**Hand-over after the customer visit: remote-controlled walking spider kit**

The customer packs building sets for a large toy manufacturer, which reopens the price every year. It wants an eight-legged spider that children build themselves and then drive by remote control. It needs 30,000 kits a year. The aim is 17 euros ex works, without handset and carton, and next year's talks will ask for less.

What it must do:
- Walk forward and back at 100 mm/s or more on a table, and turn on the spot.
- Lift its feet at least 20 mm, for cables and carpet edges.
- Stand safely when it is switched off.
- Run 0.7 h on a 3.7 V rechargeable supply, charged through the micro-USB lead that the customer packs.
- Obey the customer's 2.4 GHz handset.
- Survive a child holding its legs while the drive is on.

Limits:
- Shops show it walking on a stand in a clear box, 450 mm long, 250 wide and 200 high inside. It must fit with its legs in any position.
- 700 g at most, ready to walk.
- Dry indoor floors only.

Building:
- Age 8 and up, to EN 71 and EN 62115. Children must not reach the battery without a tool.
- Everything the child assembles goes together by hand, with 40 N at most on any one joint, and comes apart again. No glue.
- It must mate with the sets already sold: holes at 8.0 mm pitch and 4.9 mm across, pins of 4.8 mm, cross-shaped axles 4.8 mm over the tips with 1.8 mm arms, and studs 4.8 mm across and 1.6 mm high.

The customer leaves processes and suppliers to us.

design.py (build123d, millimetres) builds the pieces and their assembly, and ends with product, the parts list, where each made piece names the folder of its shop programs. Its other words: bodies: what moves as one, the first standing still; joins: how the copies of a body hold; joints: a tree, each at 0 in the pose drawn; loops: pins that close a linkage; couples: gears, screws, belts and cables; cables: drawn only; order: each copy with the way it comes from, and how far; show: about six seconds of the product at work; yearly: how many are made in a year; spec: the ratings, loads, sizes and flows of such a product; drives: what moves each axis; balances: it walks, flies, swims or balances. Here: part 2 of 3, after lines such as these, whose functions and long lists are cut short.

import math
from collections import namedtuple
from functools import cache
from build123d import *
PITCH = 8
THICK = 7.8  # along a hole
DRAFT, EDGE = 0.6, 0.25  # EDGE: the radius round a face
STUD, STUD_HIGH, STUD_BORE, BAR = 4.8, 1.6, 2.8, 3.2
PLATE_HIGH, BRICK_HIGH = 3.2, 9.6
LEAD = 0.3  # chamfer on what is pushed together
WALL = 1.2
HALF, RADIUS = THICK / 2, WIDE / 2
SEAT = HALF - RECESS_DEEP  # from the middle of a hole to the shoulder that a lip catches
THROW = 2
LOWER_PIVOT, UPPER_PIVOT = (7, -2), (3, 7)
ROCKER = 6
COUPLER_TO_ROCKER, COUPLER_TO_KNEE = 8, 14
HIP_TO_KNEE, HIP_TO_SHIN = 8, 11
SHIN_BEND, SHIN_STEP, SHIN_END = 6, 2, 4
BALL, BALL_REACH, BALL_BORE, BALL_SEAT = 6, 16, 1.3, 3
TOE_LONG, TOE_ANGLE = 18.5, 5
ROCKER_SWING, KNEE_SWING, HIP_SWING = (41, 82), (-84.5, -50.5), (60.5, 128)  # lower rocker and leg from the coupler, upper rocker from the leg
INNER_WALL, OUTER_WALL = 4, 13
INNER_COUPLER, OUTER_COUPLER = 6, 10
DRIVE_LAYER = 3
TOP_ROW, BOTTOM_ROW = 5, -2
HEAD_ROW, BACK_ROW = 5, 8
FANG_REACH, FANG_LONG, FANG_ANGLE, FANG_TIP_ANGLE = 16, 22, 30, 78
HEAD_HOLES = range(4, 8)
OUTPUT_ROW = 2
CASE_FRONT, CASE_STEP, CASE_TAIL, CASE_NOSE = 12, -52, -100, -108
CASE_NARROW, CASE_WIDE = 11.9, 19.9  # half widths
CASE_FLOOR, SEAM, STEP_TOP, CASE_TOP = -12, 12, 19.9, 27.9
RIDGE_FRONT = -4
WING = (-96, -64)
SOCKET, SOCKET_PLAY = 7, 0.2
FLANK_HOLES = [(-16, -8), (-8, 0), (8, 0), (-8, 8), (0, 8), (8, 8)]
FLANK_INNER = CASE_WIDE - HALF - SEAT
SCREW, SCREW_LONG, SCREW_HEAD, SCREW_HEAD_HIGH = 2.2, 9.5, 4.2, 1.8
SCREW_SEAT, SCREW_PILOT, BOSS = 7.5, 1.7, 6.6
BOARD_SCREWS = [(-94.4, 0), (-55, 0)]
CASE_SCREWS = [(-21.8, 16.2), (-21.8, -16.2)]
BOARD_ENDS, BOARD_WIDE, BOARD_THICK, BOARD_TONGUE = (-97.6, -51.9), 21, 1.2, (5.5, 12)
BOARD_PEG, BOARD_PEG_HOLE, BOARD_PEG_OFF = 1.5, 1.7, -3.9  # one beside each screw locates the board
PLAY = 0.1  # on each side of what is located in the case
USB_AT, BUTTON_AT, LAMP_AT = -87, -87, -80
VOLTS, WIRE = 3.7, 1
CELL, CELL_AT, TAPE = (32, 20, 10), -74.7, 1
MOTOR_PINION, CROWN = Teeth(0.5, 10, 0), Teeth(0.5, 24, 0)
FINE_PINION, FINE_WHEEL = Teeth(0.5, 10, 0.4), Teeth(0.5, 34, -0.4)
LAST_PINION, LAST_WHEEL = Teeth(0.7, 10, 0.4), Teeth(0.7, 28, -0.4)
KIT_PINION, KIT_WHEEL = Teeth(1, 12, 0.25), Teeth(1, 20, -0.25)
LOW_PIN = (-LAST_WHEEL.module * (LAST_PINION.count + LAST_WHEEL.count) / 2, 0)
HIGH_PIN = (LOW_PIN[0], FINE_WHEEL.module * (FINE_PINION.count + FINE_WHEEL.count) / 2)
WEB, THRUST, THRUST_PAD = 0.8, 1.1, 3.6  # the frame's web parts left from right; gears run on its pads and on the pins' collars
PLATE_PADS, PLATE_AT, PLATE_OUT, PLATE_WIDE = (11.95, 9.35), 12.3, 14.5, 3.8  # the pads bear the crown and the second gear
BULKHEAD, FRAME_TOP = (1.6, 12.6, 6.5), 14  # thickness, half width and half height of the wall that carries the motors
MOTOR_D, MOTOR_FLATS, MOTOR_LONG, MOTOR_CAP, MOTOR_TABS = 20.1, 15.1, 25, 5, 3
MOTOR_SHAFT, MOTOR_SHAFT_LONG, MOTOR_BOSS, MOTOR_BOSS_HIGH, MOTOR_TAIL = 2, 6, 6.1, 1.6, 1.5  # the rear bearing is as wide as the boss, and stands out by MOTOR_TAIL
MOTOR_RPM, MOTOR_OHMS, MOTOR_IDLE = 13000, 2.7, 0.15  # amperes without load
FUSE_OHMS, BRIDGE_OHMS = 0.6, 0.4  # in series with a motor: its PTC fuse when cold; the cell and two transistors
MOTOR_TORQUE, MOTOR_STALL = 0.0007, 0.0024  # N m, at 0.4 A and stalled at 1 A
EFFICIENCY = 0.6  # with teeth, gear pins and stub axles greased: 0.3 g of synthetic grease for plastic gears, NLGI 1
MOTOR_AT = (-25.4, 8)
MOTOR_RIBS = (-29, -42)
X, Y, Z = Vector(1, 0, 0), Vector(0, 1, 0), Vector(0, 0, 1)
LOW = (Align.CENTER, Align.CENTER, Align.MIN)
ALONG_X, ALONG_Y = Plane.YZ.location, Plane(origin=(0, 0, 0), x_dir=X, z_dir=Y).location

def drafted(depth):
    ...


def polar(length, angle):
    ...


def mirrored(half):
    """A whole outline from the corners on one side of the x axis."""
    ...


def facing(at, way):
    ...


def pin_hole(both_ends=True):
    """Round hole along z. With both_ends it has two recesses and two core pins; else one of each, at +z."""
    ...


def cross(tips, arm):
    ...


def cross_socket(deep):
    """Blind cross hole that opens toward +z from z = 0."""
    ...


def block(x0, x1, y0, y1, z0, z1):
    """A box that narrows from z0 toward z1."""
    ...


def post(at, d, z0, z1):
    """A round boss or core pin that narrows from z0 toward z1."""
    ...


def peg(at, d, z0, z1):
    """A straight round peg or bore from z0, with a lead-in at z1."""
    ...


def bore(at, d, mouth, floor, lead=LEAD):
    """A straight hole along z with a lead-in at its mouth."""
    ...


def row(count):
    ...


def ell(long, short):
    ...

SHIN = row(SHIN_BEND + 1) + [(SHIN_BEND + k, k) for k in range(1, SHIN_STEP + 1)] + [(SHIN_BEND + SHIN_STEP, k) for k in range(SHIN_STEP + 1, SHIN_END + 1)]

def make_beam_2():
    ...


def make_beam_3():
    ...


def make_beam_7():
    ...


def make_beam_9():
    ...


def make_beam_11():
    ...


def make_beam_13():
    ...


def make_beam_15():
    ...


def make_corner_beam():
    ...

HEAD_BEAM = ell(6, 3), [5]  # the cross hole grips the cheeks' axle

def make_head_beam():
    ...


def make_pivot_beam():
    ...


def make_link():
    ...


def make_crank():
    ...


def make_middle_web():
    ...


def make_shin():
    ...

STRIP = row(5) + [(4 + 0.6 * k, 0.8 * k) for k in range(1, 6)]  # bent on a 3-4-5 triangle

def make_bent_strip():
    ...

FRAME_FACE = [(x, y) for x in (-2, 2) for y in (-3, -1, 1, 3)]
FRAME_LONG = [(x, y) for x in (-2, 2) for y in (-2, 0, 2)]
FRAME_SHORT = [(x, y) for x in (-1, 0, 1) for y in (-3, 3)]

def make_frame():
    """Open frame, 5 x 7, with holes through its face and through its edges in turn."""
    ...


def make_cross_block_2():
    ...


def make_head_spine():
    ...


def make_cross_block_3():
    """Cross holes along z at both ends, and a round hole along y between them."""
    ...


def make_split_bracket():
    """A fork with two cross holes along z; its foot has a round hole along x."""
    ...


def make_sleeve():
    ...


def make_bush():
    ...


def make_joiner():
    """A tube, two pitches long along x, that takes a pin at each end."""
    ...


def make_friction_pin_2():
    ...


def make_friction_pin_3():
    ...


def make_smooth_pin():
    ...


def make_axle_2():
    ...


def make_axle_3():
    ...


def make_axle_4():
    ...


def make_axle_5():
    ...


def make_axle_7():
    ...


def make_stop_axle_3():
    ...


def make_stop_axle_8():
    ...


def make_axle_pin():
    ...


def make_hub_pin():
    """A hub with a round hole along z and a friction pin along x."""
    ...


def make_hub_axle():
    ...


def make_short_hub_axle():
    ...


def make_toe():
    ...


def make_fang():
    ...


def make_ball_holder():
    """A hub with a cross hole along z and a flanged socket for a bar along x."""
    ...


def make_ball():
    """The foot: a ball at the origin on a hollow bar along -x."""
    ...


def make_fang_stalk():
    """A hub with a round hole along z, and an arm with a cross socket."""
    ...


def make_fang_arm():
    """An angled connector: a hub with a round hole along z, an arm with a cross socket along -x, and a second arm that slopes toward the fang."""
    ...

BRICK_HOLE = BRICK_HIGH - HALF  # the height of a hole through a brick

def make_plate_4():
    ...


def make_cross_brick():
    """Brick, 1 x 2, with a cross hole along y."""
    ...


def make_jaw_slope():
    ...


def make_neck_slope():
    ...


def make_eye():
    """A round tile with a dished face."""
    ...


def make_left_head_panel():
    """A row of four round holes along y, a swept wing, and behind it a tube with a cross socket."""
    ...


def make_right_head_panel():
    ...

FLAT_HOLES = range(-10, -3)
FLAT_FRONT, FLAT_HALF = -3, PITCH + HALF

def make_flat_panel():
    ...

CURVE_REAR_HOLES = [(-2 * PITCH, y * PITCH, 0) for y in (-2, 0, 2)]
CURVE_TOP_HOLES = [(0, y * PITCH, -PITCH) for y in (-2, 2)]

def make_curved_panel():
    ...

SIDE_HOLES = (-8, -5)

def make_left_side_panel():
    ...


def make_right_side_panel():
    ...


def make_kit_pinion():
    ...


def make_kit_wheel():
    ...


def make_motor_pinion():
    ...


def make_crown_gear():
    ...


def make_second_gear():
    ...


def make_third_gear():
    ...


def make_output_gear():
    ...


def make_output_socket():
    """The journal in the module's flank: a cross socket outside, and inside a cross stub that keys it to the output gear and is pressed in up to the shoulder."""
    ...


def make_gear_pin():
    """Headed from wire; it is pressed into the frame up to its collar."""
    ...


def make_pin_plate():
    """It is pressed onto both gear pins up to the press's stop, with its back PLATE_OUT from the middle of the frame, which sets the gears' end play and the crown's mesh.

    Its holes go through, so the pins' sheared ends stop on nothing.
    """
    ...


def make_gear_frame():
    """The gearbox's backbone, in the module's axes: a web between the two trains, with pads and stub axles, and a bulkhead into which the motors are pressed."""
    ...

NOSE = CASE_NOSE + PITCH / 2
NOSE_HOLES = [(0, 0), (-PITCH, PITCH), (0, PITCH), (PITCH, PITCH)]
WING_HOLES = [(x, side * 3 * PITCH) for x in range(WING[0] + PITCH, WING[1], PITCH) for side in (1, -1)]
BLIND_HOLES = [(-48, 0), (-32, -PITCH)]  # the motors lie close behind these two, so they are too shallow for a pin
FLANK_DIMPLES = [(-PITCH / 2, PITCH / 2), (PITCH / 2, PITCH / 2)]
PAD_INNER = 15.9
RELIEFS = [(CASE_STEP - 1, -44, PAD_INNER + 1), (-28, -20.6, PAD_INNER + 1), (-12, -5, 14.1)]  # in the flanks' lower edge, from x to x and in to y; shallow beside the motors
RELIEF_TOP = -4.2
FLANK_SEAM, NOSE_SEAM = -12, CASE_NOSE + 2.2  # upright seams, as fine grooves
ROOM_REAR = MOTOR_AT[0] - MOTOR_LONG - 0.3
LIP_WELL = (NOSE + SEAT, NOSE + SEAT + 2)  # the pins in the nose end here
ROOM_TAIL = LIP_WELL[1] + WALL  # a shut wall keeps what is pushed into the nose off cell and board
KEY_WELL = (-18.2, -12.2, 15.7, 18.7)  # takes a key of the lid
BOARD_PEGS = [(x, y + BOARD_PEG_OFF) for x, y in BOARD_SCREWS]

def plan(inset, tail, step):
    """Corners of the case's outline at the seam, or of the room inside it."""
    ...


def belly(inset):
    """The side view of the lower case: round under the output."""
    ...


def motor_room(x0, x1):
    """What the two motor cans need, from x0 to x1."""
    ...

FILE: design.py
def case_room():
    """The inside of the lower case, less all that stands in it."""
    floor, flats, shelf = CASE_FLOOR + WALL, MOTOR_AT[1] + MOTOR_FLATS / 2, SEAM - BOARD_THICK
    opening = drafted(SEAM + PLATE_WIDE / 2) + PLAY
    plate = (LOW_PIN[0] - PLATE_WIDE / 2 - opening, LOW_PIN[0] + PLATE_WIDE / 2 + opening)
    bearing = MOTOR_AT[1] + MOTOR_BOSS / 2 + PLAY + drafted(SEAM)
    with BuildPart() as room:
        with BuildSketch(Plane.XY.offset(SEAM)):
            Polygon(*plan(WALL, ROOM_TAIL, ROOM_REAR), align=None)
        extrude(amount=floor - SEAM, taper=DRAFT)
        add(belly(WALL), mode=Mode.INTERSECT)
        for side in (1, -1):
            add(block(MOTOR_AT[0] + 0.3, CASE_FRONT, side * (FLANK_INNER - drafted(SEAM - floor)), side * (CASE_WIDE + 1), floor, SEAM), mode=Mode.SUBTRACT)
            add(block(*plate, side * (PLATE_AT - 1), side * (PLATE_OUT + opening), SEAM, -PLATE_WIDE / 2))
            add(block(ROOM_REAR - MOTOR_TAIL, ROOM_REAR + 1, side * MOTOR_AT[1], side * bearing, SEAM, -MOTOR_BOSS / 2))  # the motor's rear bearing goes down this notch
            add(block(ROOM_REAR - 1, MOTOR_AT[0] + 1, side * PAD_INNER, side * (CASE_WIDE + 1), floor, RELIEF_TOP + WALL), mode=Mode.SUBTRACT)
            x, z = BLIND_HOLES[0]
            add(block(x - HALF, MOTOR_RIBS[1], side * (PAD_INNER + 0.1), side * (CASE_WIDE + 1), floor, z + HALF), mode=Mode.SUBTRACT)
            jaw = block(-3, 2, side * (WEB + PLAY), side * (WEB + PLAY + WALL), floor - 1, floor + 3)  # the two guide the gear frame's foot
            add(jaw.chamfer(LEAD, None, jaw.edges().group_by(Axis.Z)[-1]), mode=Mode.SUBTRACT)
        for x in MOTOR_RIBS:
            rib = block(x - 0.7, x + 0.7, -CASE_WIDE, CASE_WIDE, floor, 4) - motor_room(x - 1, x + 1) - block(x - 2, x + 2, -flats - 0.2, flats + 0.2, 5, -6.5)
            add(rib, mode=Mode.SUBTRACT)
        for (x, y), at in zip(BOARD_SCREWS, BOARD_PEGS):
            ears = block(x - 1.2, x + 1.2, y + BOARD_PEG_OFF - WALL, y - BOARD_PEG_OFF + WALL, floor, shelf)
            add([post((x, y), BOSS + drafted(SEAM - floor), floor, shelf), ears, peg(at, BOARD_PEG, shelf, SEAM + 2 * LEAD)], mode=Mode.SUBTRACT)
        add(block(ROOM_TAIL - 1, BOARD_SCREWS[0][0], -BOSS / 2 + 0.5, BOSS / 2 - 0.5, floor, shelf), mode=Mode.SUBTRACT)  # ties the rear boss to the wall
    return room.part


@cache
def wings():
    """The two flat mounting lugs beside the cell, as one solid bar."""
    with BuildPart() as bar:
        with BuildSketch(Plane.XZ):
            SlotCenterPoint((sum(WING) / 2, 0), (WING[1], 0), THICK + 0.3)
        extrude(amount=3 * PITCH + HALF, both=True, taper=DRAFT)
    return bar.part


def nose_lug():
    """The round lug under the nose."""
    with BuildPart() as lug:
        with BuildSketch(Plane.XZ):
            with BuildLine():
                r = RADIUS - 0.1
                Polyline((NOSE - r, -PITCH), (NOSE - r - drafted(HALF), -HALF), (NOSE + r + drafted(HALF), -HALF), (NOSE + r, -PITCH))
                ThreePointArc((NOSE + r, -PITCH), (NOSE, -PITCH - r), (NOSE - r, -PITCH))
            make_face()
        extrude(amount=PITCH, both=True)
        add(block(CASE_NOSE - 1, CASE_TAIL + 1, -HALF, HALF, -HALF, CASE_FLOOR), mode=Mode.INTERSECT)
    return lug.part


def usb_notch():
    """In the case's rim, under the socket's flared mouth."""
    x, side, wide, _ = WINDOWS[0]
    return block(x - wide / 2, x + wide / 2, side * 10, side * 13, SEAM, SEAM - 0.8)


def make_case():
    with BuildPart() as piece:
        with BuildSketch(Plane.XY.offset(SEAM)):
            Polygon(*plan(0, CASE_NOSE + 0.1, CASE_STEP), align=None)
        extrude(amount=CASE_FLOOR - SEAM, taper=DRAFT)
        add(belly(0), mode=Mode.INTERSECT)
        add(block(CASE_NOSE - 2, LIP_WELL[1] + 0.2, -2 * PITCH, 2 * PITCH, CASE_FLOOR, -HALF), mode=Mode.SUBTRACT)
        over_wings = CASE_NARROW + drafted(SEAM)  # here the wall leans the other way, so that the core can form the wings' tops
        add([nose_lug(), wings(), block(WING[0] - HALF, WING[1] + HALF, -over_wings, over_wings, 0, SEAM)])
        add([case_room(), usb_notch(), block(*LIP_WELL, WALL - CASE_NARROW, CASE_NARROW - WALL, SEAM, 1.1 - HALF)], mode=Mode.SUBTRACT)
        add([peg(at, BOARD_PEG, SEAM - BOARD_THICK, SEAM + 2 * LEAD) for at in BOARD_PEGS])
        for side in (1, -1):
            out = side * Y
            add([facing((x, side * 2 * PITCH, z), out) * pin_hole(False) for x, z in FLANK_HOLES], mode=Mode.SUBTRACT)
            add(facing((0, 0, 0), out) * post((0, 0), SOCKET + SOCKET_PLAY + 2 * drafted(THICK), CASE_WIDE, PLATE_AT), mode=Mode.SUBTRACT)
            add([facing((x, side * 2 * PITCH, z), out) * split(pin_hole(False), Plane.XY.offset(1.1), mode=Mode.PRIVATE) for x, z in BLIND_HOLES], mode=Mode.SUBTRACT)
            add([facing((x, 0, z), out) * post((0, 0), 2.8, CASE_WIDE, FLANK_INNER + WALL) for x, z in FLANK_DIMPLES], mode=Mode.SUBTRACT)
            add([block(x0, x1, side * y, side * (CASE_WIDE + 1), CASE_FLOOR, RELIEF_TOP) for x0, x1, y in RELIEFS], mode=Mode.SUBTRACT)
            add([block(x0, x1, side * 14.1, side * 18.5, CASE_FLOOR, top) for x0, x1, top in ((-3.8, 3.8, -5), (5, 9, RELIEF_TOP))], mode=Mode.SUBTRACT)
            add([block(x - 0.4, x + 0.4, side * (y - 0.4), side * (y + 1), RELIEF_TOP - 0.1, SEAM) for x, y in ((FLANK_SEAM, CASE_WIDE), (NOSE_SEAM, CASE_NARROW))], mode=Mode.SUBTRACT)
            add(block(*KEY_WELL[:2], side * KEY_WELL[2], side * KEY_WELL[3], SEAM, RELIEF_TOP), mode=Mode.SUBTRACT)
            add([Pos(x, 0) * Rot(-90 * side, 0, 0) * Pos(0, 0, CASE_NARROW + 0.2) * cross_socket(2 * PITCH - 0.1) for x in WING], mode=Mode.SUBTRACT)
            add(block(WING[0] + 4.4, WING[1] - 4.4, side * 13, side * 20, -HALF - 0.2, HALF - WALL), mode=Mode.SUBTRACT)
            add(block(CASE_NOSE + 1.5, LIP_WELL[0] - 1.4, side * 4.2, side * 10.2, -HALF - 0.1, 4), mode=Mode.SUBTRACT)
        add([Pos(at) * pin_hole() for at in WING_HOLES] + [Pos(NOSE, 0, -PITCH) * ALONG_Y * pin_hole()], mode=Mode.SUBTRACT)
        add([facing((NOSE, y, z), -X) * pin_hole(False) for y, z in NOSE_HOLES], mode=Mode.SUBTRACT)
        for at in CASE_SCREWS + BOARD_SCREWS:
            add([post(at, SCREW_HEAD + 0.65, CASE_FLOOR, SCREW_SEAT), post(at, SCREW + 0.3, SCREW_SEAT, SEAM)], mode=Mode.SUBTRACT)
    return piece.part


RIDGE_STUDS = [(x, y) for x in range(CASE_TAIL + 4, RIDGE_FRONT, PITCH) for y in (-PITCH, 0, PITCH)]
STEP_STUDS = [(x, y) for x in range(CASE_STEP + 4, CASE_FRONT, PITCH) for y in range(-2 * PITCH, 3 * PITCH, PITCH) if abs(y) > PITCH or x > RIDGE_FRONT]
WINDOWS = [(USB_AT, -1, 8.6, 3.4), (BUTTON_AT, 1, 4.4, 7.6), (LAMP_AT, 1, 1.6, 1.6)]  # x, side, width, height


def windows():
    return [block(x - w / 2, x + w / 2, side * 10, side * 13, SEAM, SEAM + h) for x, side, w, h in WINDOWS]


def lid_room():
    """The inside of the lid, less its bosses."""
    with BuildPart() as room:
        add(block(CASE_TAIL + WALL, RIDGE_FRONT - WALL, WALL - CASE_NARROW, CASE_NARROW - WALL, SEAM, CASE_TOP - WALL))
        add(block(ROOM_REAR, CASE_FRONT - 0.1 - WALL, WALL - CASE_WIDE, CASE_WIDE - WALL, SEAM, STEP_TOP - WALL))
        add([post(at, 2 * SCREW + 0.1, CASE_TOP, SEAM) for at in BOARD_SCREWS] + [block(x - 2.2, x + 2.2, y - 2.4 * y / abs(y), 2 * y, STEP_TOP, SEAM) for x, y in CASE_SCREWS], mode=Mode.SUBTRACT)
        add([block(CASE_TAIL - 1, ROOM_TAIL + 0.1, -4.2, 4.2, CASE_TOP, SEAM), block(CASE_TAIL, BOARD_SCREWS[0][0], -1.5, 1.5, CASE_TOP, SEAM + 0.5)], mode=Mode.SUBTRACT)
    return room.part


def key(x0, x1, y0, y1, z0, z1):
    """A tab of the lid that locates it in the case, with a lead-in."""
    with BuildPart() as tab:
        add(block(x0, x1, y0, y1, z0, z1))
        chamfer(tab.edges().group_by(Axis.Z)[0], LEAD)
    return tab.part


def make_lid():
    with BuildPart() as piece:
        add(block(CASE_TAIL, RIDGE_FRONT, -CASE_NARROW, CASE_NARROW, SEAM, CASE_TOP))
        add(block(CASE_STEP, CASE_FRONT - 0.1, -CASE_WIDE, CASE_WIDE, SEAM, STEP_TOP))
        add(block(CASE_NOSE + 0.1, CASE_TAIL + 1, -CASE_NARROW, CASE_NARROW, SEAM, STEP_TOP))
        with BuildSketch(Plane.XZ):
            with BuildLine():
                Polyline((NOSE - RADIUS + 0.1, 3 * PITCH), (NOSE - RADIUS, STEP_TOP - 1), (CASE_TAIL + 1, STEP_TOP - 1), (CASE_TAIL + 1, 3 * PITCH + RADIUS - 0.1), (NOSE, 3 * PITCH + RADIUS - 0.1))
                RadiusArc((NOSE, 3 * PITCH + RADIUS - 0.1), (NOSE - RADIUS + 0.1, 3 * PITCH), 0.1 - RADIUS)
            make_face()
        lug = extrude(amount=PITCH, both=True, mode=Mode.PRIVATE)
        add(lug & block(CASE_NOSE - 2, CASE_TAIL + 2, -HALF, HALF, STEP_TOP - 1, CASE_TOP + 1))
        for studs, top in ((RIDGE_STUDS, CASE_TOP), (STEP_STUDS, STEP_TOP)):
            with BuildSketch(Plane.XY.offset(top)):
                with Locations(*studs):
                    Circle(STUD / 2)
                    Circle(STUD_BORE / 2, mode=Mode.SUBTRACT)
            extrude(amount=STUD_HIGH)
        add(lid_room(), mode=Mode.SUBTRACT)
        for x in MOTOR_RIBS:
            tiers = ((0.9, CASE_NARROW - 0.6, CASE_TOP - 1, STEP_TOP - 1), (0.8, CASE_WIDE - 0.6, STEP_TOP - 1, SEAM), (0.7, CASE_WIDE - 2 * WALL, SEAM, 7))
            add([block(x - thick, x + thick, -wide, wide, z0, z1) - motor_room(x - 1, x + 1) for thick, wide, z0, z1 in tiers])
        for side in (1, -1):
            add(block(LOW_PIN[0] - 0.6, LOW_PIN[0] + 0.6, side * PLATE_AT, side * (CASE_WIDE - 0.8), STEP_TOP - 1, HIGH_PIN[1] + PLATE_WIDE / 2 + 0.05))  # holds the pin plate down
            rear, front, inner, _ = KEY_WELL
            add(key(rear + PLAY / 2, front - PLAY / 2, side * inner, side * (inner + 1.3), STEP_TOP - 1, SEAM - 3))
            add(key(LIP_WELL[0] + PLAY, LIP_WELL[1] - PLAY, side * (PITCH - SEAT + 0.5), side * (CASE_NARROW - WALL - PLAY), SEAM, SEAM - 1.2))
            add(facing((NOSE, side * PITCH, 2 * PITCH), side * Y) * pin_hole(False), mode=Mode.SUBTRACT)
            add(block(NOSE - 2.8, NOSE + 2.8, side * 3.6, side * (PITCH - SEAT), SEAM, 2 * PITCH + 2.9), mode=Mode.SUBTRACT)
        add(Pos(NOSE, 0, 3 * PITCH) * ALONG_Y * pin_hole(), mode=Mode.SUBTRACT)
        add([facing((NOSE, 0, 2 * PITCH), -X) * pin_hole(False), block(*LIP_WELL, -2.75, 2.75, SEAM, 2 * PITCH + 2.9), block(CASE_TAIL - 0.5, LIP_WELL[1], -2.6, 2.6, 2 * PITCH, 3 * PITCH)], mode=Mode.SUBTRACT)
        add(block(RIDGE_FRONT + 1, RIDGE_FRONT + 2.2, -3, 3, STEP_TOP - 1, FRAME_TOP + 0.05))  # holds the gear frame down
        add(windows(), mode=Mode.SUBTRACT)
        add([post(at, SCREW_PILOT + 0.05, SEAM, STEP_TOP - WALL) + bore(at, SCREW_PILOT, SEAM, SEAM + 1) for at in CASE_SCREWS + BOARD_SCREWS], mode=Mode.SUBTRACT)
    return piece.part


def board_outline():
    """Corners of the board; the leads come up on both sides of its tongue."""
    (rear, front), (long, wide) = BOARD_ENDS, BOARD_TONGUE
    return mirrored([(front, wide / 2), (front - long, wide / 2), (front - long, BOARD_WIDE / 2), (rear, BOARD_WIDE / 2)])


def make_board():
    with BuildPart() as piece:
        with BuildSketch() as outline:
            Polygon(*board_outline(), align=None)
            fillet(outline.vertices(), 1)
            with Locations(*BOARD_SCREWS):
                Circle((SCREW + 0.3) / 2, mode=Mode.SUBTRACT)
            with Locations(*BOARD_PEGS):
                Circle(BOARD_PEG_HOLE / 2, mode=Mode.SUBTRACT)
        extrude(amount=BOARD_THICK)
    return piece.part


# ======== Bought parts
def make_motor():
    with BuildPart() as piece:
        for top, long, less in ((0, MOTOR_LONG - MOTOR_CAP, 0), (MOTOR_CAP - MOTOR_LONG, MOTOR_CAP, 1)):
            with BuildSketch(Plane.XY.offset(top)):
                Circle((MOTOR_D - less) / 2)
                Rectangle(MOTOR_D, MOTOR_FLATS - less, mode=Mode.INTERSECT)
            extrude(amount=-long)
        fillet(piece.faces().sort_by(Axis.Z)[-1].edges(), 0.9)
        Cylinder(MOTOR_BOSS / 2, MOTOR_BOSS_HIGH, align=LOW)
        with Locations((0, 0, -MOTOR_LONG)):
            Cylinder(MOTOR_BOSS / 2, 2 * MOTOR_TAIL)  # rear bearing
        Cylinder(MOTOR_SHAFT / 2 + 0.02, 2 * MOTOR_BOSS_HIGH + 2, mode=Mode.SUBTRACT)
        with Locations(*[(side * MOTOR_D / 3, 0, -MOTOR_LONG - MOTOR_TABS) for side in (1, -1)]):
            Box(0.4, 2, MOTOR_TABS, align=LOW)  # terminals
    return piece.part


def make_motor_shaft():
    with BuildPart() as piece:
        with Locations((0, 0, -MOTOR_BOSS_HIGH - 0.9)):
            Cylinder(MOTOR_SHAFT / 2, MOTOR_SHAFT_LONG + MOTOR_BOSS_HIGH + 0.9, align=LOW)
        chamfer(piece.edges().group_by(Axis.Z)[-1], 0.2)
    return piece.part


def make_screw():
    with BuildPart() as piece:
        with BuildSketch(Plane.XZ):
            Polygon((0, -SCREW_LONG), (0.2, -SCREW_LONG), (SCREW / 2, 1.8 - SCREW_LONG), (SCREW / 2, 0), (SCREW_HEAD / 2, 0), (SCREW_HEAD / 2, 1), (1.4, SCREW_HEAD_HIGH), (0, SCREW_HEAD_HIGH), align=None)
        revolve(axis=Axis.Z)
        extrude(Pos(0, 0, SCREW_HEAD_HIGH) * cross(2.2, 0.5), -1.2, mode=Mode.SUBTRACT)
    return piece.part


def make_cell():
    with BuildPart() as piece:
        Box(*CELL, align=LOW)
        fillet(piece.edges().filter_by(Axis.X), 2.5)
    return piece.part


def make_tape():
    with BuildPart() as piece:
        Box(CELL[0] - 6, CELL[1] - 6, TAPE, align=LOW)
    return piece.part


# ======== The kit: each piece's function, material and colour, and where it has holes and shanks
ABS, ACETAL = "ABS", "acetal (POM)"
RED, BLACK, BLUE, TAN = "#d3121c plastic", "#161618 plastic", "#1f55b5 plastic", "#d2bc82 plastic"
YELLOW, GREY, DARK_TAN, CREAM, WHITE = "#f5cd14 plastic", "#9a9da1 plastic", "#8f7d52 plastic", "#f1e2b6 plastic", "#ecebe4 plastic"
ROUND, CROSSED = "snap", "press"  # a pin snaps into a round hole, an axle is pressed into a cross hole
Kind = namedtuple("Kind", "make material finish holes shanks", defaults=((), ()))


def holes(kind, axis, *cells):
    return [(Vector(cell) * PITCH, axis, kind) for cell in cells]


def beam_holes(cells, crosses=()):
    return [hole for k, cell in enumerate(cells) for hole in holes(CROSSED if k in crosses else ROUND, Z, cell)]


def shanks(kind, first, last):
    """A shank along x that fills these pitches."""
    return [(first * PITCH - PITCH / 2, last * PITCH + PITCH / 2, kind)]


HUB = holes(ROUND, Z, (0, 0))
BLOCK_2 = HUB + holes(CROSSED, Y, (1, 0))
SPINE = holes(ROUND, Z, (0, 0), (1, 0)) + holes(CROSSED, Y, (2, 0))
BRICK = [(Z * BRICK_HOLE, Y, CROSSED)]
KIT = {
    "Coupler": Kind(make_beam_15, ABS, RED, beam_holes(row(15))),
    "Leg beam": Kind(make_beam_13, ABS, RED, beam_holes(row(13))),
    "Upper rocker": Kind(make_beam_7, ABS, RED, beam_holes(row(7))),
    "Lower rocker": Kind(make_beam_7, ABS, BLACK, beam_holes(row(7))),
    "Shin": Kind(make_shin, ABS, RED, beam_holes(SHIN, [0, len(SHIN) - 1])),
    "Toe": Kind(make_toe, ABS, RED, HUB),
    "Ball holder": Kind(make_ball_holder, ABS, RED, holes(CROSSED, Z, (0, 0))),
    "Ball": Kind(make_ball, ABS, BLACK),
    "Crank": Kind(make_crank, ABS, BLACK, beam_holes(row(THROW + 1), [0, THROW])),
    "Middle web": Kind(make_middle_web, ABS, BLACK, beam_holes(row(2 * THROW + 1), [0, 2 * THROW])),
    "Pivot beam": Kind(make_pivot_beam, ABS, BLACK, beam_holes(row(3), [0])),
    "Link": Kind(make_link, ABS, BLACK, beam_holes(row(2), [0, 1])),
    "Split bracket": Kind(make_split_bracket, ABS, RED, holes(CROSSED, Z, (0, 0), (-1, 0)) + holes(ROUND, X, (0, -1))),
    "Frame": Kind(make_frame, ABS, BLACK, holes(ROUND, Z, *FRAME_FACE) + holes(ROUND, X, *FRAME_LONG) + holes(ROUND, Y, *FRAME_SHORT)),
    "Black beam 2": Kind(make_beam_2, ABS, BLACK, beam_holes(row(2))),
    "Black beam 3": Kind(make_beam_3, ABS, BLACK, beam_holes(row(3))),
    "Black beam 7": Kind(make_beam_7, ABS, BLACK, beam_holes(row(7))),
    "Black beam 9": Kind(make_beam_9, ABS, BLACK, beam_holes(row(9))),
    "Black beam 11": Kind(make_beam_11, ABS, BLACK, beam_holes(row(11))),
    "Black beam 13": Kind(make_beam_13, ABS, BLACK, beam_holes(row(13))),
    "Corner beam": Kind(make_corner_beam, ABS, BLACK, beam_holes(ell(4, 2))),
    "Head beam": Kind(make_head_beam, ABS, BLACK, beam_holes(*HEAD_BEAM)),
    "Bent strip": Kind(make_bent_strip, ABS, BLACK, beam_holes(STRIP)),
    "Black cross block": Kind(make_cross_block_2, ABS, BLACK, BLOCK_2),
    "Red cross block": Kind(make_cross_block_2, ABS, RED, BLOCK_2),
    "Yellow cross block": Kind(make_cross_block_2, ABS, YELLOW, BLOCK_2),
    "Long cross block": Kind(make_cross_block_3, ABS, BLACK, holes(CROSSED, Z, (-1, 0), (1, 0)) + holes(ROUND, Y, (0, 0))),
    "Sleeve": Kind(make_sleeve, ABS, BLACK, HUB),
    "Bush": Kind(make_bush, ABS, BLACK, holes(CROSSED, Z, (0, 0))),
    "Joiner": Kind(make_joiner, ABS, BLACK, holes(ROUND, X, (0, 0), (1, 0))),
    "Black hub pin": Kind(make_hub_pin, ACETAL, BLACK, HUB, shanks(ROUND, 1, 1)),
    "Yellow hub pin": Kind(make_hub_pin, ACETAL, YELLOW, HUB, shanks(ROUND, 1, 1)),
    "Red hub pin": Kind(make_hub_pin, ACETAL, RED, HUB, shanks(ROUND, 1, 1)),
    "Hub axle": Kind(make_hub_axle, ACETAL, BLACK, HUB, shanks(CROSSED, 1, 3)),
    "Red short hub axle": Kind(make_short_hub_axle, ACETAL, RED, HUB, shanks(CROSSED, 1, 1)),
    "Black short hub axle": Kind(make_short_hub_axle, ACETAL, BLACK, HUB, shanks(CROSSED, 1, 1)),
    "Black pin 2": Kind(make_friction_pin_2, ACETAL, BLACK, (), shanks(ROUND, 0, 1)),
    "Red pin 2": Kind(make_friction_pin_2, ACETAL, RED, (), shanks(ROUND, 0, 1)),
    "Blue pin 2": Kind(make_friction_pin_2, ACETAL, BLUE, (), shanks(ROUND, 0, 1)),
    "Blue pin 3": Kind(make_friction_pin_3, ACETAL, BLUE, (), shanks(ROUND, 0, 2)),
    "Grey pin 2": Kind(make_friction_pin_2, ACETAL, GREY, (), shanks(ROUND, 0, 1)),
    "Grey pin 3": Kind(make_friction_pin_3, ACETAL, GREY, (), shanks(ROUND, 0, 2)),
    "Smooth pin": Kind(make_smooth_pin, ACETAL, TAN, (), shanks(ROUND, 0, 1)),
    "Axle pin": Kind(make_axle_pin, ACETAL, TAN, (), shanks(CROSSED, 0, 0) + shanks(ROUND, 1, 1)),
    "Red axle 2": Kind(make_axle_2, ACETAL, RED, (), shanks(CROSSED, 0, 1)),
    "Grey axle 2": Kind(make_axle_2, ACETAL, GREY, (), shanks(CROSSED, 0, 1)),
    "Grey axle 3": Kind(make_axle_3, ACETAL, GREY, (), shanks(CROSSED, 0, 2)),
    "Red axle 3": Kind(make_axle_3, ACETAL, RED, (), shanks(CROSSED, 0, 2)),
    "Black axle 3": Kind(make_axle_3, ACETAL, BLACK, (), shanks(CROSSED, 0, 2)),
    "Black axle 4": Kind(make_axle_4, ACETAL, BLACK, (), shanks(CROSSED, 0, 3)),
    "Crank pin": Kind(make_axle_5, ACETAL, GREY, (), shanks(CROSSED, 0, 4)),
    "Pivot axle": Kind(make_axle_5, ACETAL, TAN, (), shanks(CROSSED, 0, 4)),
    "Grey axle 7": Kind(make_axle_7, ACETAL, GREY, (), shanks(CROSSED, 0, 6)),
    "Stop axle 3": Kind(make_stop_axle_3, ACETAL, CREAM, (), shanks(CROSSED, 0, 2)),
    "Stop axle 8": Kind(make_stop_axle_8, ACETAL, DARK_TAN, (), shanks(CROSSED, 0, 7)),
    "Kit pinion": Kind(make_kit_pinion, ACETAL, BLACK, holes(CROSSED, Z, (0, 0))),
    "Kit wheel": Kind(make_kit_wheel, ACETAL, TAN, holes(CROSSED, Z, (0, 0))),
    "Head spine": Kind(make_head_spine, ABS, RED, SPINE),
    "Head mount": Kind(make_head_spine, ABS, BLACK, SPINE),
    "Left head panel": Kind(make_left_head_panel, ABS, RED, holes(ROUND, Y, *[(x, 1) for x in HEAD_HOLES])),
    "Right head panel": Kind(make_right_head_panel, ABS, RED, holes(ROUND, Y, *[(x, -1) for x in HEAD_HOLES])),
    "Face brick": Kind(make_cross_brick, ABS, RED, BRICK),
    "Neck brick": Kind(make_cross_brick, ABS, BLACK, BRICK),
    "Jaw plate": Kind(make_plate_4, ABS, RED),
    "Jaw slope": Kind(make_jaw_slope, ABS, RED),
    "Neck slope": Kind(make_neck_slope, ABS, "#3a3c40 plastic"),
    "Eye": Kind(make_eye, "PC", "#e8b820 plastic"),  # translucent amber
    "Fang": Kind(make_fang, ABS, RED, HUB),
    "Fang arm": Kind(make_fang_arm, ABS, RED, HUB + holes(CROSSED, X, (-1, 0))),
    "Fang stalk": Kind(make_fang_stalk, ABS, BLACK, HUB + holes(CROSSED, X, (1, 0))),
    "Flat panel": Kind(make_flat_panel, ABS, RED, holes(ROUND, Y, *[(x, y) for x in FLAT_HOLES for y in (1, -1)]) + holes(CROSSED, Y, (FLAT_FRONT, 0))),
    "Curved panel": Kind(make_curved_panel, ABS, RED, [(Vector(at), X, ROUND) for at in CURVE_REAR_HOLES] + [(Vector(at), Z, ROUND) for at in CURVE_TOP_HOLES]),
    "Left side panel": Kind(make_left_side_panel, ABS, RED, holes(ROUND, Y, *[(x, 0) for x in SIDE_HOLES])),
    "Right side panel": Kind(make_right_side_panel, ABS, RED, holes(ROUND, Y, *[(x, 0) for x in SIDE_HOLES])),
    "Case": Kind(make_case, ABS, BLACK, [(Vector(x, side * 2 * PITCH, z), Y, ROUND) for x, z in FLANK_HOLES for side in (1, -1)]),
    "Lid": Kind(make_lid, ABS, BLACK, [(Vector(NOSE, side * PITCH, 2 * PITCH), Y, ROUND) for side in (1, -1)]),
    "Motor pinion": Kind(make_motor_pinion, ACETAL, WHITE),
    "Crown gear": Kind(make_crown_gear, "PA6", WHITE),
    "Second gear": Kind(make_second_gear, ACETAL, WHITE),
    "Third gear": Kind(make_third_gear, "PA6", WHITE),
    "Output gear": Kind(make_output_gear, ACETAL, WHITE),
    "Output socket": Kind(make_output_socket, ACETAL, RED, holes(CROSSED, Z, (0, 0, 2))),
    "Gear frame": Kind(make_gear_frame, ABS, WHITE),
    "Gear pin": Kind(make_gear_pin, "cold-heading steel C10C", "nickel steel"),
    "Pin plate": Kind(make_pin_plate, ACETAL, WHITE),
    "Board": Kind(make_board, "FR4", "green plastic"),
    "Motor": Kind(make_motor, None, None),
    "Motor shaft": Kind(make_motor_shaft, None, None),
    "Screw": Kind(make_screw, None, None),
    "Cell": Kind(make_cell, None, None),
    "Tape": Kind(make_tape, None, None),
}
MOTOR_NAME = "small brushed DC motor 130, 3.7 V, 13000 rpm, 2.7 ohm, 6 mm knurled shaft, with 100 nF across its terminals"
BOUGHT = {
    "Motor": {"bought": MOTOR_NAME, "material": "steel", "finish": "zinc steel", "grams": 16.6},
    "Motor shaft": {"bought": MOTOR_NAME, "material": "steel", "finish": "steel", "grams": 0.27},
    "Screw": {"bought": f"TAPPING {SCREW}x{SCREW_LONG}"},
    "Cell": {"bought": "lithium polymer pouch cell 102030, 3.7 V, 550 mAh, 8 C, with protection board, thermistor and JST PH plug", "material": "foil pouch, lithium polymer", "finish": "silver foil", "grams": 12},
    "Tape": {"bought": "double-sided foam tape 26 x 14 x 1", "material": "foam", "finish": "white foam", "grams": 0.05},
}


# ======== The linkage as it stands; all places below are in pitches from the middle of the crank axis
def heading(angle):
    """The direction in a leg's plane that lies so many degrees above +x."""
    x, z = polar(1, angle)
    return Vector(x, 0, z)


def slope(way):
    return math.degrees(math.atan2(way.Z, way.X))

def elbow(a, from_a, b, from_b):
    """The upper of the two points that lie so far from a and from b."""
    span = (b - a).length
    return a + heading(slope(b - a) + math.degrees(math.acos((from_a**2 + span**2 - from_b**2) / (2 * from_a * span)))) * from_a


Klann = namedtuple("Klann", "crank_pin lower rocker_pin knee upper hip")


def klann(throw):
    """The pins of a front leg whose crank pin stands straight up (1) or straight down (-1)."""
    crank_pin, lower, upper = Z * THROW * throw, Vector(LOWER_PIVOT[0], 0, LOWER_PIVOT[1]), Vector(UPPER_PIVOT[0], 0, UPPER_PIVOT[1])
    rocker_pin = elbow(crank_pin, COUPLER_TO_ROCKER, lower, ROCKER)
    knee = crank_pin + (rocker_pin - crank_pin) * (COUPLER_TO_KNEE / COUPLER_TO_ROCKER)
    return Klann(crank_pin, lower, rocker_pin, knee, upper, elbow(upper, ROCKER, knee, HIP_TO_KNEE))


def standing_height():
    """How high the crank axis is while the inner feet are on the floor."""
    pins = klann(1)
    down = slope(pins.knee - pins.hip)
    ball = pins.hip + heading(down) * (HIP_TO_SHIN + SHIN_BEND + SHIN_STEP + BALL_REACH / PITCH) + heading(down - 90) * SHIN_END
    return BALL / 2 - ball.Z * PITCH


CRANK_HEIGHT = standing_height()
Copy = namedtuple("Copy", "name piece place body")
COPIES, PRESSED, JOINTS, LOOPS, COUPLES, DRIVES = [], [], [], [], [], []
SIDES = {1: "left", -1: "right"}
ENDS = {1: "front", -1: "rear"}


class Stage:
    """A stage of the building instructions. It is written for the left side; side = -1 mirrors it."""

    def __init__(self, name, side=1, body="chassis", steps=None):
        self.name, self.side, self.body, self.steps = name, side, body, [] if steps is None else steps

    def part(self, name, body=None):
        return Stage(f"{SIDES[self.side]} {name}", self.side, body or self.body)

    def both_sides(self):
        return [Stage(self.name, side, self.body, self.steps) for side in SIDES]

    def turned(self, way):
        way = Vector(way)
        return Vector(way.X, self.side * way.Y, way.Z)

    def point(self, cell):
        return self.turned(cell) * PITCH + Z * CRANK_HEIGHT

    def step(self, names, come):
        """come: the moves, in pitches, that would take them out again."""
        moves = [self.turned(move) * PITCH for move in ([come] if isinstance(come, Vector) else come)]
        way = {"path": moves} if len(moves) > 1 else {"from": moves[0].normalized(), "travel": round(moves[0].length, 1)} if moves else {}
        self.steps.append({"put": names, **way})

    def lay(self, piece, *cells, along=X, axis=Z, across=None, body=None):
        """A copy at each cell, with its x axis along, and its z axis on axis or its y axis on across."""
        x = self.turned(along)
        z = self.turned(axis) if across is None else x.cross(self.turned(across))
        before = sum(copy.piece == piece for copy in COPIES)
        copies = [Copy(f"{piece}-{before + k}", piece, Plane(self.point(cell), x_dir=x, z_dir=z), body or self.body) for k, cell in enumerate(cells, 1)]
        COPIES.extend(copies)
        return [copy.name for copy in copies]

    def put(self, piece, *cells, come=(), **lie):
        names = self.lay(piece, *cells, **lie)
        self.step(names, come)
        return names[0]

    def push(self, piece, *cells, along, back=False, far=3, **lie):
        """A pin or axle that is pushed in lengthwise: from its origin's end, or with back from its other end."""
        lie.setdefault("axis", Y if abs(along.Y) < 0.5 else Z)
        return self.put(piece, *cells, along=along, come=along * (far if back else -far), **lie)

    def fit(self, stage, come=()):
        self.steps.append({"group": stage.name, "steps": stage.steps})
        self.step([f"@{stage.name}"], come)

    def hinge(self, name, on, moves, cell, axis=Y, **more):
        JOINTS.append({"name": name, "type": "hinge", "on": on, "moves": moves, "at": self.point(cell), "axis": axis, **more})


def leg(side, end, throw):
    """One leg with its coupler and both rockers. end: 1 in front, -1 behind; throw: 1 for the inner pair, -1 for the outer."""
    stage = side.part(f"{ENDS[end]} {'inner' if throw > 0 else 'outer'}")
    coupler, lower, upper, limb = (f"{stage.name} {link}" for link in ("coupler", "lower rocker", "upper rocker", "leg"))
    layer = (INNER_COUPLER if throw > 0 else OUTER_COUPLER) + (end < 0)
    pins = Klann(*(Vector(end * p.X, layer, p.Z) for p in klann(throw)))
    pushing, standing, hanging = (pins.knee - pins.crank_pin).normalized(), (pins.rocker_pin - pins.lower).normalized(), (pins.hip - pins.upper).normalized()
    down = (pins.knee - pins.hip).normalized()
    inward = heading(slope(down) - 90 * end)

    shins = Stage(limb, side.side, limb)
    on_shin = lambda k, y: pins.hip + down * (HIP_TO_SHIN + SHIN[k][0]) + inward * SHIN[k][1] + Y * y
    slant, corner, last = SHIN_BEND + 1, SHIN_BEND + SHIN_STEP, len(SHIN) - 1
    shins.put("Shin", on_shin(0, 0), along=down, across=inward)
    shins.push("Blue pin 3", on_shin(1, 0), on_shin(slant, 0), on_shin(corner, 0), along=Y, axis=down, back=True)
    shins.push("Red pin 2", on_shin(corner + 1, 0), along=Y, axis=down, back=True)
    shins.push("Grey axle 3", on_shin(0, 0), on_shin(last, 0), along=Y, axis=down, back=True)
    shins.put("Leg beam", pins.hip + Y, along=down, axis=Y, come=3 * Y)
    ankle = Stage(f"{stage.name} ankle", side.side, limb)
    ankle.put("Red cross block", on_shin(slant, 1), along=inward, axis=Y)
    ankle.push("Red short hub axle", on_shin(corner, 1), along=-down, axis=Y, far=2)
    shins.fit(ankle, 3 * Y)
    toe = heading(slope(down) - TOE_ANGLE * end)
    shins.put("Toe", on_shin(corner + 1, 1), along=toe, across=heading(slope(toe) - 90 * end), come=3 * Y)
    holder = shins.put("Ball holder", on_shin(last, 1), along=down, axis=Y, come=3 * Y)
    PRESSED.append([shins.put("Ball", on_shin(last, 1) + down * (BALL_REACH / PITCH), along=down, axis=Y, come=2 * down), holder])
    shins.put("Shin", on_shin(0, 2), along=down, across=inward, come=3 * Y)

    stage.put("Coupler", pins.crank_pin, along=pushing, axis=Y, body=coupler)
    stage.push("Smooth pin", pins.knee, along=Y, axis=pushing, back=True, body=coupler)
    stage.push("Smooth pin", pins.rocker_pin, along=Y * throw, axis=pushing, back=True, body=coupler)
    stage.put("Lower rocker", pins.lower + Y * throw, along=standing, axis=Y, come=3 * Y * throw, body=lower)
    stage.fit(shins, 3 * Y)
    stage.push("Smooth pin", pins.hip, along=Y, axis=down, body=limb)
    stage.put("Upper rocker", pins.upper, along=hanging, axis=Y, come=-3 * Y, body=upper)

    front, lifting = klann(throw), -Y * end  # a turn about lifting raises a link's outer end
    swing = lambda limits, now: {"range": [round(limit - now, 1) for limit in limits]}
    stage.hinge(f"{stage.name} crank pin", f"{SIDES[side.side]} crankshaft", coupler, pins.crank_pin)
    coupler_slope, leg_slope = slope(front.knee - front.crank_pin), slope(front.knee - front.hip)
    stage.hinge(f"{stage.name} rocker pin", coupler, lower, pins.rocker_pin + Y * throw / 2, lifting, **swing(ROCKER_SWING, slope(front.rocker_pin - front.lower) - coupler_slope))
    stage.hinge(f"{stage.name} knee", coupler, limb, pins.knee + Y / 2, lifting, **swing(KNEE_SWING, leg_slope - coupler_slope))
    stage.hinge(f"{stage.name} hip", limb, upper, pins.hip + Y / 2, lifting, **swing(HIP_SWING, slope(front.hip - front.upper) - leg_slope))
    LOOPS.append({"between": ["chassis", lower], "at": stage.point(pins.lower + Y * throw), "axis": Y})
    LOOPS.append({"between": ["chassis", upper], "at": stage.point(pins.upper), "axis": Y})
    return stage


def crankshaft(side):
    """Webs and cross axles, stacked from the inside out with the four legs between them."""
    stage = side.part("crankshaft", f"{SIDES[side.side]} crankshaft")
    stage.put("Crank", (0, INNER_COUPLER - 1, 0), along=Z, axis=Y)
    stage.push("Grey axle 3", (0, DRIVE_LAYER, 0), along=Y)
    stage.push("Crank pin", (0, INNER_COUPLER - 1, THROW), along=Y, back=True)
    for end in ENDS:
        stage.fit(leg(side, end, 1), 8 * Y)
    for layer in (OUTER_COUPLER - 2, OUTER_COUPLER - 1):
        stage.put("Middle web", (0, layer, THROW), along=-Z, axis=Y, come=3 * Y)
    stage.push("Crank pin", (0, OUTER_COUPLER - 2, -THROW), along=Y, back=True)
    for end in ENDS:
        stage.fit(leg(side, end, -1), 8 * Y)
    stage.put("Crank", (0, OUTER_WALL - 1, 0), along=-Z, axis=Y, come=3 * Y)
    stage.push("Axle pin", (0, OUTER_WALL - 1, 0), along=Y, back=True)
    return stage


def wall(side, name, y):
    """An upright frame with a crank bearing hung in its window."""
    stage, bearing = side.part(name), side.part(f"{name} bearing")
    bearing.put("Long cross block", (0, y, 0))
    for x in (1, -1):
        hanger = side.part(f"{name} {ENDS[x]} hanger")
        hanger.put("Hub axle", (x, y, 2), along=-Z, axis=X)
        hanger.put("Bush", (x, y, 1), come=-3 * Z)
        bearing.fit(hanger, 3 * Z)
    stage.put("Frame", (0, y, 2), axis=Y)
    stage.fit(bearing, [Z, 3 * Y])
    stage.put("Black hub pin", (1, y, 4), (-1, y, 4), along=Z, axis=Y, come=[-Z, 3 * Y])
    for end in ENDS:
        stage.push("Blue pin 3", (3 * end, y, 2), along=-X * end)
        stage.push("Black pin 2", (3 * end, y, 4), along=-X * end)
    return stage


def outer_wall(side):
    y = OUTER_WALL
    stage = wall(side, "outer wall", y)
    for end in ENDS:
        out = X * end
        stage.put("Corner beam", (3 * end, y, 4), along=-Z, across=-Y, come=3 * out)
        stage.push("Black hub pin", (3 * end, y, 0), along=-out, axis=Z)
        stage.put("Black cross block", (3 * end, y, -1), along=-Y, come=3 * out)
        stage.push("Blue pin 3", (3 * end, y, BOTTOM_ROW), along=Z)
    stage.push("Black pin 2", (0, y, BOTTOM_ROW), along=Z)
    stage.put("Black beam 7", (-3, y, BOTTOM_ROW), come=-3 * Z)
    stage.push("Black pin 2", (1, y - 1, 4), (-1, y - 1, 4), along=Y)
    return stage


def outer_stay(side, end):
    """What carries the outer end of a lower pivot."""
    stage, out, y, layer = side.part(f"{ENDS[end]} outer stay"), X * end, OUTER_WALL - 1, OUTER_COUPLER + (end < 0)
    stage.put("Yellow cross block", (5 * end, y, BOTTOM_ROW), along=Z, axis=Y)
    stage.push("Black axle 3", (5 * end, y, -1), along=-out)
    stage.push(f"Grey pin {OUTER_WALL - layer}", (5 * end, y, BOTTOM_ROW), along=-Y, back=True)
    if end > 0:
        stage.put("Sleeve", (5, y - 1, BOTTOM_ROW), axis=Y, come=-3 * Y)
    else:
        stage.put("Bush", (-4, y, -1), along=Z, axis=X, come=3 * X)
    stage.put("Pivot beam", (LOWER_PIVOT[0] * end, layer, BOTTOM_ROW), along=-out, axis=Y, come=-3 * Y)
    return stage


def inner_wall(side):
    y = INNER_WALL
    stage = wall(side, "inner wall", y)
    stage.push("Black hub pin", (2, y + 1, TOP_ROW), along=-Y, axis=X)
    stage.push("Blue pin 2", (3, y + 1, TOP_ROW), along=-X)
    for end in ENDS:
        stage.put("Corner beam", (3 * end, y, TOP_ROW), along=-Z, across=Y, come=3 * X * end)
    stage.push("Axle pin", (2, y - 1, -1), (-2, y - 1, -1), along=Y)
    stage.put("Black cross block", (2, y - 1, BOTTOM_ROW), (-2, y - 1, BOTTOM_ROW), along=Z, axis=X, come=-3 * Y)
    stage.push("Blue pin 3", (1, y, 4), (-1, y, 4), along=Y, back=True)
    return stage


def posts(side, end):
    """Two posts that hang from a top beam, between the inner and the outer coupler."""
    stage, out, y = side.part(f"{ENDS[end]} posts"), X * end, INNER_COUPLER + 2 + (end < 0)
    stage.put("Black beam 7", (4 * end, y, TOP_ROW), along=-out, axis=Y)
    stage.push("Blue pin 3", (4 * end, y - 1, TOP_ROW), along=Y)
    for way in (1, -1):
        stage.put("Yellow hub pin", (4 * end, y + way, TOP_ROW), along=-out, axis=Y, come=3 * Y * way)
        stage.put("Black beam 7", (3 * end, y + way, TOP_ROW), along=-Z, axis=X, come=[-2 * out, 3 * Y * way])
    if end < 0:
        stage.push("Blue pin 3", (0, y, TOP_ROW), along=Y, back=True)
        stage.push("Black axle 4", (-1, y, TOP_ROW), along=Y, back=True)
        stage.put("Bush", (-1, y + 1, TOP_ROW), axis=Y, come=3 * Y)
        stage.put("Black beam 3", (-1, y + 2, TOP_ROW), axis=Y, come=3 * Y)
        stage.put("Link", (-2, y + 3, TOP_ROW), axis=Y, come=3 * Y)
    return stage


def sill(side, end):
    """The bottom beam, with the hub that carries the middle of the lower pivot."""
    stage, out, y = side.part(f"{ENDS[end]} sill"), X * end, INNER_COUPLER + 2 + (end < 0)
    stage.put("Black beam 11", (3 * end, 2, BOTTOM_ROW), along=Y, axis=X)
    stage.push("Black pin 2", (3 * end, y - 1, BOTTOM_ROW), (3 * end, y + 1, BOTTOM_ROW), along=out, back=True)
    stage.push("Blue pin 2", (3 * end, 2, BOTTOM_ROW), (3 * end, 4, BOTTOM_ROW), along=out, back=True)
    stage.push("Blue pin 3", (3 * end, y, BOTTOM_ROW), along=out, back=True)
    stage.put("Black beam 2", (4 * end, y - 1, BOTTOM_ROW), along=Z, axis=X, come=3 * out)
    if end > 0:
        stage.put("Corner beam", (4, y + 1, -1), along=Y, across=-Z, come=3 * X)
        stage.push("Grey pin 2", (3, y + 3, -1), along=X)
        stage.put("Sleeve", (3, y + 3, -1), along=Z, axis=X, come=-3 * X)
    else:
        stage.put("Black beam 2", (-4, y + 1, BOTTOM_ROW), along=Z, axis=X, come=-3 * X)
    stage.push("Black pin 2", (3 * end, y - 1, -1), (3 * end, y + 1, -1), along=out)
    stage.put("Sleeve", (4 * end, y, BOTTOM_ROW), along=Z, axis=X, come=3 * out)
    stage.put("Joiner", (5 * end, y, BOTTOM_ROW), along=out, come=3 * out)
    stage.push("Yellow hub pin", (LOWER_PIVOT[0] * end, y, BOTTOM_ROW), along=-out, axis=Y)
    return stage


def side_box(hand):
    stage = Stage(f"{SIDES[hand]} side", hand)
    stage.fit(outer_wall(stage))
    stage.fit(crankshaft(stage), -14 * Y)
    deck = stage.part("deck")
    deck.put("Frame", (0, 9, 4))
    deck.push("Black pin 2", (3, 7, 4), (3, 9, 4), along=-X)
    stage.fit(deck, -10 * Y)
    stage.fit(posts(stage, 1), [X, 16 * Z])
    stage.fit(posts(stage, -1), 16 * Z)
    stage.push("Black pin 2", (1, 7, TOP_ROW), along=Y)
    stage.put("Pivot beam", (2, 7, TOP_ROW), along=-X, axis=Y, come=-4 * Y)
    stage.push("Blue pin 3", (0, 7, TOP_ROW), along=-Y, back=True)
    stage.put("Black beam 3", (-1, 5, TOP_ROW), axis=Y, come=-3 * Y)
    brackets = [(end, layer + (end < 0)) for end in ENDS for layer in (INNER_COUPLER, OUTER_COUPLER)]
    stage.put("Long cross block", *[(2 * end, y, TOP_ROW + 1) for end, y in brackets], along=Z, axis=Y, come=10 * Z)
    for x, y in ((2, 12), (2, 11), (-2, 10), (-2, 6)):
        stage.put("Bush", (x, y, TOP_ROW), axis=Y, come=10 * Z)
    stage.push("Stop axle 8", (2, OUTER_WALL, TOP_ROW), (-2, OUTER_WALL, TOP_ROW), along=-Y, far=9)
    for end, y in brackets:
        out, pivot, way = X * end, Vector(UPPER_PIVOT[0] * end, y, UPPER_PIVOT[1]), Y if y >= OUTER_COUPLER else -Y
        stage.push("Black pin 2", pivot - Z, along=-out, far=2)
        stage.put("Split bracket", pivot, along=out, across=Z, come=2.5 * out)
        stage.push("Red axle 2", pivot - out + way / 2, along=-way)
        stage.push("Grey axle 2", pivot + way / 2, along=-way)
    for end in ENDS:
        stage.fit(sill(stage, end), [X * end, -4 * Z])
        stage.fit(outer_stay(stage, end), [2.5 * X * end, 4 * Y])
    stage.fit(inner_wall(stage), -5 * Y)
    for end in ENDS:
        stage.push("Blue pin 3", (4 * end, DRIVE_LAYER, BOTTOM_ROW), along=-X * end)
    wheel = stage.put("Kit wheel", (0, DRIVE_LAYER, 0), along=Z, axis=Y, come=-3 * Y, body=f"{SIDES[hand]} crankshaft")
    stage.hinge(f"{SIDES[hand]} crank", "chassis", f"{SIDES[hand]} crankshaft", (0, (INNER_WALL + OUTER_WALL) / 2, 0))
    return stage, wheel


def meshed(angle, driver, follower, toward):
    """Where a tooth of the follower points if one of the driver points at angle; toward: from the driver's axis to the follower's."""
    return toward + 180 + 180 / follower.count - (angle - toward) * driver.count / follower.count


OUTPUT_ANGLE = meshed(90, KIT_WHEEL, KIT_PINION, 90)
THIRD_ANGLE = meshed(OUTPUT_ANGLE, LAST_WHEEL, LAST_PINION, 180)
SECOND_ANGLE = meshed(THIRD_ANGLE, FINE_WHEEL, FINE_PINION, 90)
CROWN_ANGLE = meshed(SECOND_ANGLE, FINE_WHEEL, FINE_PINION, -90)
PINION_ANGLE = 180 / MOTOR_PINION.count + (CROWN_ANGLE - 180) * CROWN.count / MOTOR_PINION.count  # from +y toward -z


def in_module(x, y, z):
    """The cell of a point that is given in millimetres from the module's output."""
    return Vector(x, y, z) / PITCH + Z * OUTPUT_ROW


def power_module():
    """Two motors, each with a crown gear and three spur stages, a cell and a board in a screwed case.

    The gear train is built on its frame, greased on teeth, pins and stub axles, and lowered into the case as one piece: the second gears keep the output gears on their stubs.
    """
    stage, train = Stage("power module"), Stage("gear train")
    low, high, output = in_module(LOW_PIN[0], 0, LOW_PIN[1]), in_module(HIGH_PIN[0], 0, HIGH_PIN[1]), in_module(0, 0, 0)
    frame = train.put("Gear frame", output)
    gear_pins = [train.put("Gear pin", at, axis=Y, come=2.5 * Y) for at in (low, high)]
    PRESSED.extend([gear_pin, frame] for gear_pin in gear_pins)
    gears = {}
    for half in train.both_sides():
        name = SIDES[half.side]
        for piece, at, angle in (("Third gear", low, THIRD_ANGLE), ("Output gear", output, OUTPUT_ANGLE), ("Second gear", high, SECOND_ANGLE), ("Crown gear", low, CROWN_ANGLE)):
            body = f"{name} {piece.lower()}"
            gears[name, piece] = half.put(piece, at, along=heading(angle), axis=Y, come=3 * Y, body=body)
            half.hinge(body, "chassis", body, at + Y * (2 if piece == "Output gear" else 1 if piece == "Crown gear" else 0.5))
        plate = half.put("Pin plate", low, along=Z, axis=Y, come=2 * Y)
        PRESSED.extend([gear_pin, plate] for gear_pin in gear_pins)
        motor, at, rotor = half.part("motor"), in_module(*MOTOR_AT, 0), f"{name} rotor"
        can, shaft = *motor.lay("Motor", at, along=Z, axis=X), *motor.lay("Motor shaft", at, along=Z, axis=X, body=rotor)
        motor.step([can, shaft], ())
        tooth = polar(1, PINION_ANGLE)
        gears[name, "Motor pinion"] = motor.put("Motor pinion", at, along=Vector(0, tooth[0], -tooth[1]), axis=X, come=2 * X, body=rotor)
        PRESSED.extend([[shaft, gears[name, "Motor pinion"]], [can, frame]])
        half.fit(motor, -3 * X)
        half.hinge(rotor, "chassis", rotor, at, X)
        ratio = math.prod(a.count / b.count for a, b in ((CROWN, MOTOR_PINION), (FINE_WHEEL, FINE_PINION), (FINE_WHEEL, FINE_PINION), (LAST_WHEEL, LAST_PINION), (KIT_WHEEL, KIT_PINION)))
        rpm = MOTOR_RPM * (1 - MOTOR_IDLE * (FUSE_OHMS + BRIDGE_OHMS) / (VOLTS - MOTOR_IDLE * MOTOR_OHMS))
        DRIVES.append({"joint": f"{name} crank", "by": [can, shaft], "rated": round(MOTOR_TORQUE * ratio * EFFICIENCY, 3), "peak": round(MOTOR_STALL * ratio * EFFICIENCY, 2), "speed": round(rpm * 6 / ratio)})
    stage.put("Case", output)
    stage.fit(train, 5 * Z)
    for half in stage.both_sides():
        name = SIDES[half.side]
        PRESSED.append([half.put("Output socket", output, along=heading(OUTPUT_ANGLE), axis=Y, come=3 * Y, body=f"{name} output gear"), gears[name, "Output gear"]])
    stage.put("Tape", in_module(CELL_AT, 0, CASE_FLOOR + WALL), come=4 * Z)
    stage.put("Cell", in_module(CELL_AT, 0, CASE_FLOOR + WALL + TAPE), come=4 * Z)
    stage.put("Board", in_module(0, 0, SEAM - BOARD_THICK), come=2 * Z)
    stage.put("Lid", output, come=3 * Z)
    stage.put("Screw", *[in_module(x, y, SCREW_SEAT) for x, y in BOARD_SCREWS + CASE_SCREWS], axis=-Z, come=-4.5 * Z)
    return stage, gears


def couple(name, gears):
    """Each gear of one side follows the next slower one."""
    chain = [(f"{name} crank", "Kit wheel", KIT_WHEEL), (f"{name} output gear", "Kit pinion", KIT_PINION), (f"{name} output gear", "Output gear", LAST_WHEEL), (f"{name} third gear", "Third gear", LAST_PINION),
             (f"{name} third gear", "Third gear", FINE_WHEEL), (f"{name} second gear", "Second gear", FINE_PINION), (f"{name} second gear", "Second gear", FINE_WHEEL), (f"{name} crown gear", "Crown gear", FINE_PINION),
             (f"{name} crown gear", "Crown gear", CROWN), (f"{name} rotor", "Motor pinion", MOTOR_PINION)]
    for (slow, wheel, many), (fast, pinion, few) in zip(chain[::2], chain[1::2]):
        way = -1 if few is not MOTOR_PINION or name == "right" else 1
        COUPLES.append({"follows": fast, "drive": slow, "ratio": way * many.count / few.count, "between": [gears[name, pinion], gears[name, wheel]]})


def neck():
    """Two bricks on an axle, under the two curved slopes."""
    stage, row_z = Stage("neck"), HEAD_ROW - 1
    stage.put("Head mount", (4, 0, row_z - 2), along=Z, axis=Y)
    stage.push("Black axle 3", (2, 0, row_z), along=X)
    bricks = [stage.put("Neck brick", (x, 0, row_z - BRICK_HOLE / PITCH), along=Y, come=-3 * X) for x in (3, 2)]
    for half in stage.both_sides():
        slope_on = half.put("Neck slope", (2.5, 0.5, row_z + HALF / PITCH), come=2 * Z)
        PRESSED.extend([under, slope_on] for under in bricks)
    return stage


def face():
    """A plate with its studs forward carries the jaw's slopes, and between them the brick with the eyes."""
    stage, row_z, base = Stage("face"), HEAD_ROW - 1, HEAD_HOLES[-1] - BRICK_HOLE / PITCH
    plate = stage.put("Jaw plate", (base - PLATE_HIGH / PITCH, 0, row_z), along=Y, axis=X)
    middle = stage.put("Face brick", (base, 0, row_z), along=Y, axis=X, come=X)
    PRESSED.append([plate, middle])
    for half in stage.both_sides():
        PRESSED.append([plate, half.put("Jaw slope", (base, 1.5, row_z), along=Y, axis=X, come=X)])
        PRESSED.append([middle, half.put("Eye", (base + BRICK_HIGH / PITCH, 0.5, row_z), along=Z, axis=X, come=X)])
    return stage


def fang(side):
    stage, row_z = side.part("fang"), HEAD_ROW - 2
    top, down = Vector(8, 2, row_z), heading(-FANG_ANGLE)
    root = top + down * (FANG_REACH / PITCH)
    stage.put("Fang stalk", top, along=down, axis=Y)
    stage.push("Black short hub axle", root, along=-down, axis=Y, far=2)
    stage.push("Black pin 2", top, root, along=Y, back=True)
    stage.put("Fang arm", top + Y, across=-Z, come=3 * Y)
    stage.push("Red short hub axle", (6, 3, row_z), along=X, axis=Y, far=2)
    stage.put("Fang", root + Y, along=heading(-FANG_TIP_ANGLE), across=heading(-FANG_TIP_ANGLE - 90), come=3 * Y)
    return stage


def head():
    stage, brow, row_z, nose = Stage("head"), Stage("brow"), HEAD_ROW - 2, HEAD_HOLES[-1]
    stage.put("Corner beam", (4, 1, row_z), across=-Z)
    stage.push("Blue pin 3", (4, 1, row_z), (4, 1, row_z - 1), (6, 1, row_z), along=-Y, back=True)
    stage.put("Head mount", (nose - 2, 0, row_z), axis=Y, come=-3 * Y)
    stage.fit(neck(), -4 * Y)
    stage.put("Corner beam", (4, -1, row_z), across=-Z, come=-3 * Y)
    for half in stage.both_sides():
        half.push("Black pin 2", (nose, 1, row_z), along=Y, back=True)
        half.put("Head beam", (2, 2, row_z), across=-Z, come=3 * Y)
        half.push("Black pin 2", (6, 2, row_z), along=Y, back=True)
        half.fit(fang(half), 4 * Y)
        cheek = half.part("cheek")
        cheek.put("Red cross block", (5, 3, row_z + 1), along=-Z, axis=X)
        cheek.push("Red hub pin", (4, 3, row_z + 1), along=X, axis=Y)
        half.fit(cheek, 3 * Y)
    stage.push("Grey axle 7", (5, -3, row_z), along=Y, far=8)
    stage.push("Red axle 3", (nose, 0, HEAD_ROW), along=-Z)
    stage.fit(face(), 4 * Z)
    brow.put("Head spine", (nose - 2, 0, HEAD_ROW), axis=Y)
    brow.push("Blue pin 3", (nose - 2, -1, HEAD_ROW), (nose - 1, -1, HEAD_ROW), along=Y)
    for half in brow.both_sides():
        half.put(f"{SIDES[half.side].capitalize()} head panel", (0, 0, HEAD_ROW), come=2 * Y)
    stage.fit(brow, 3 * Z)
    return stage
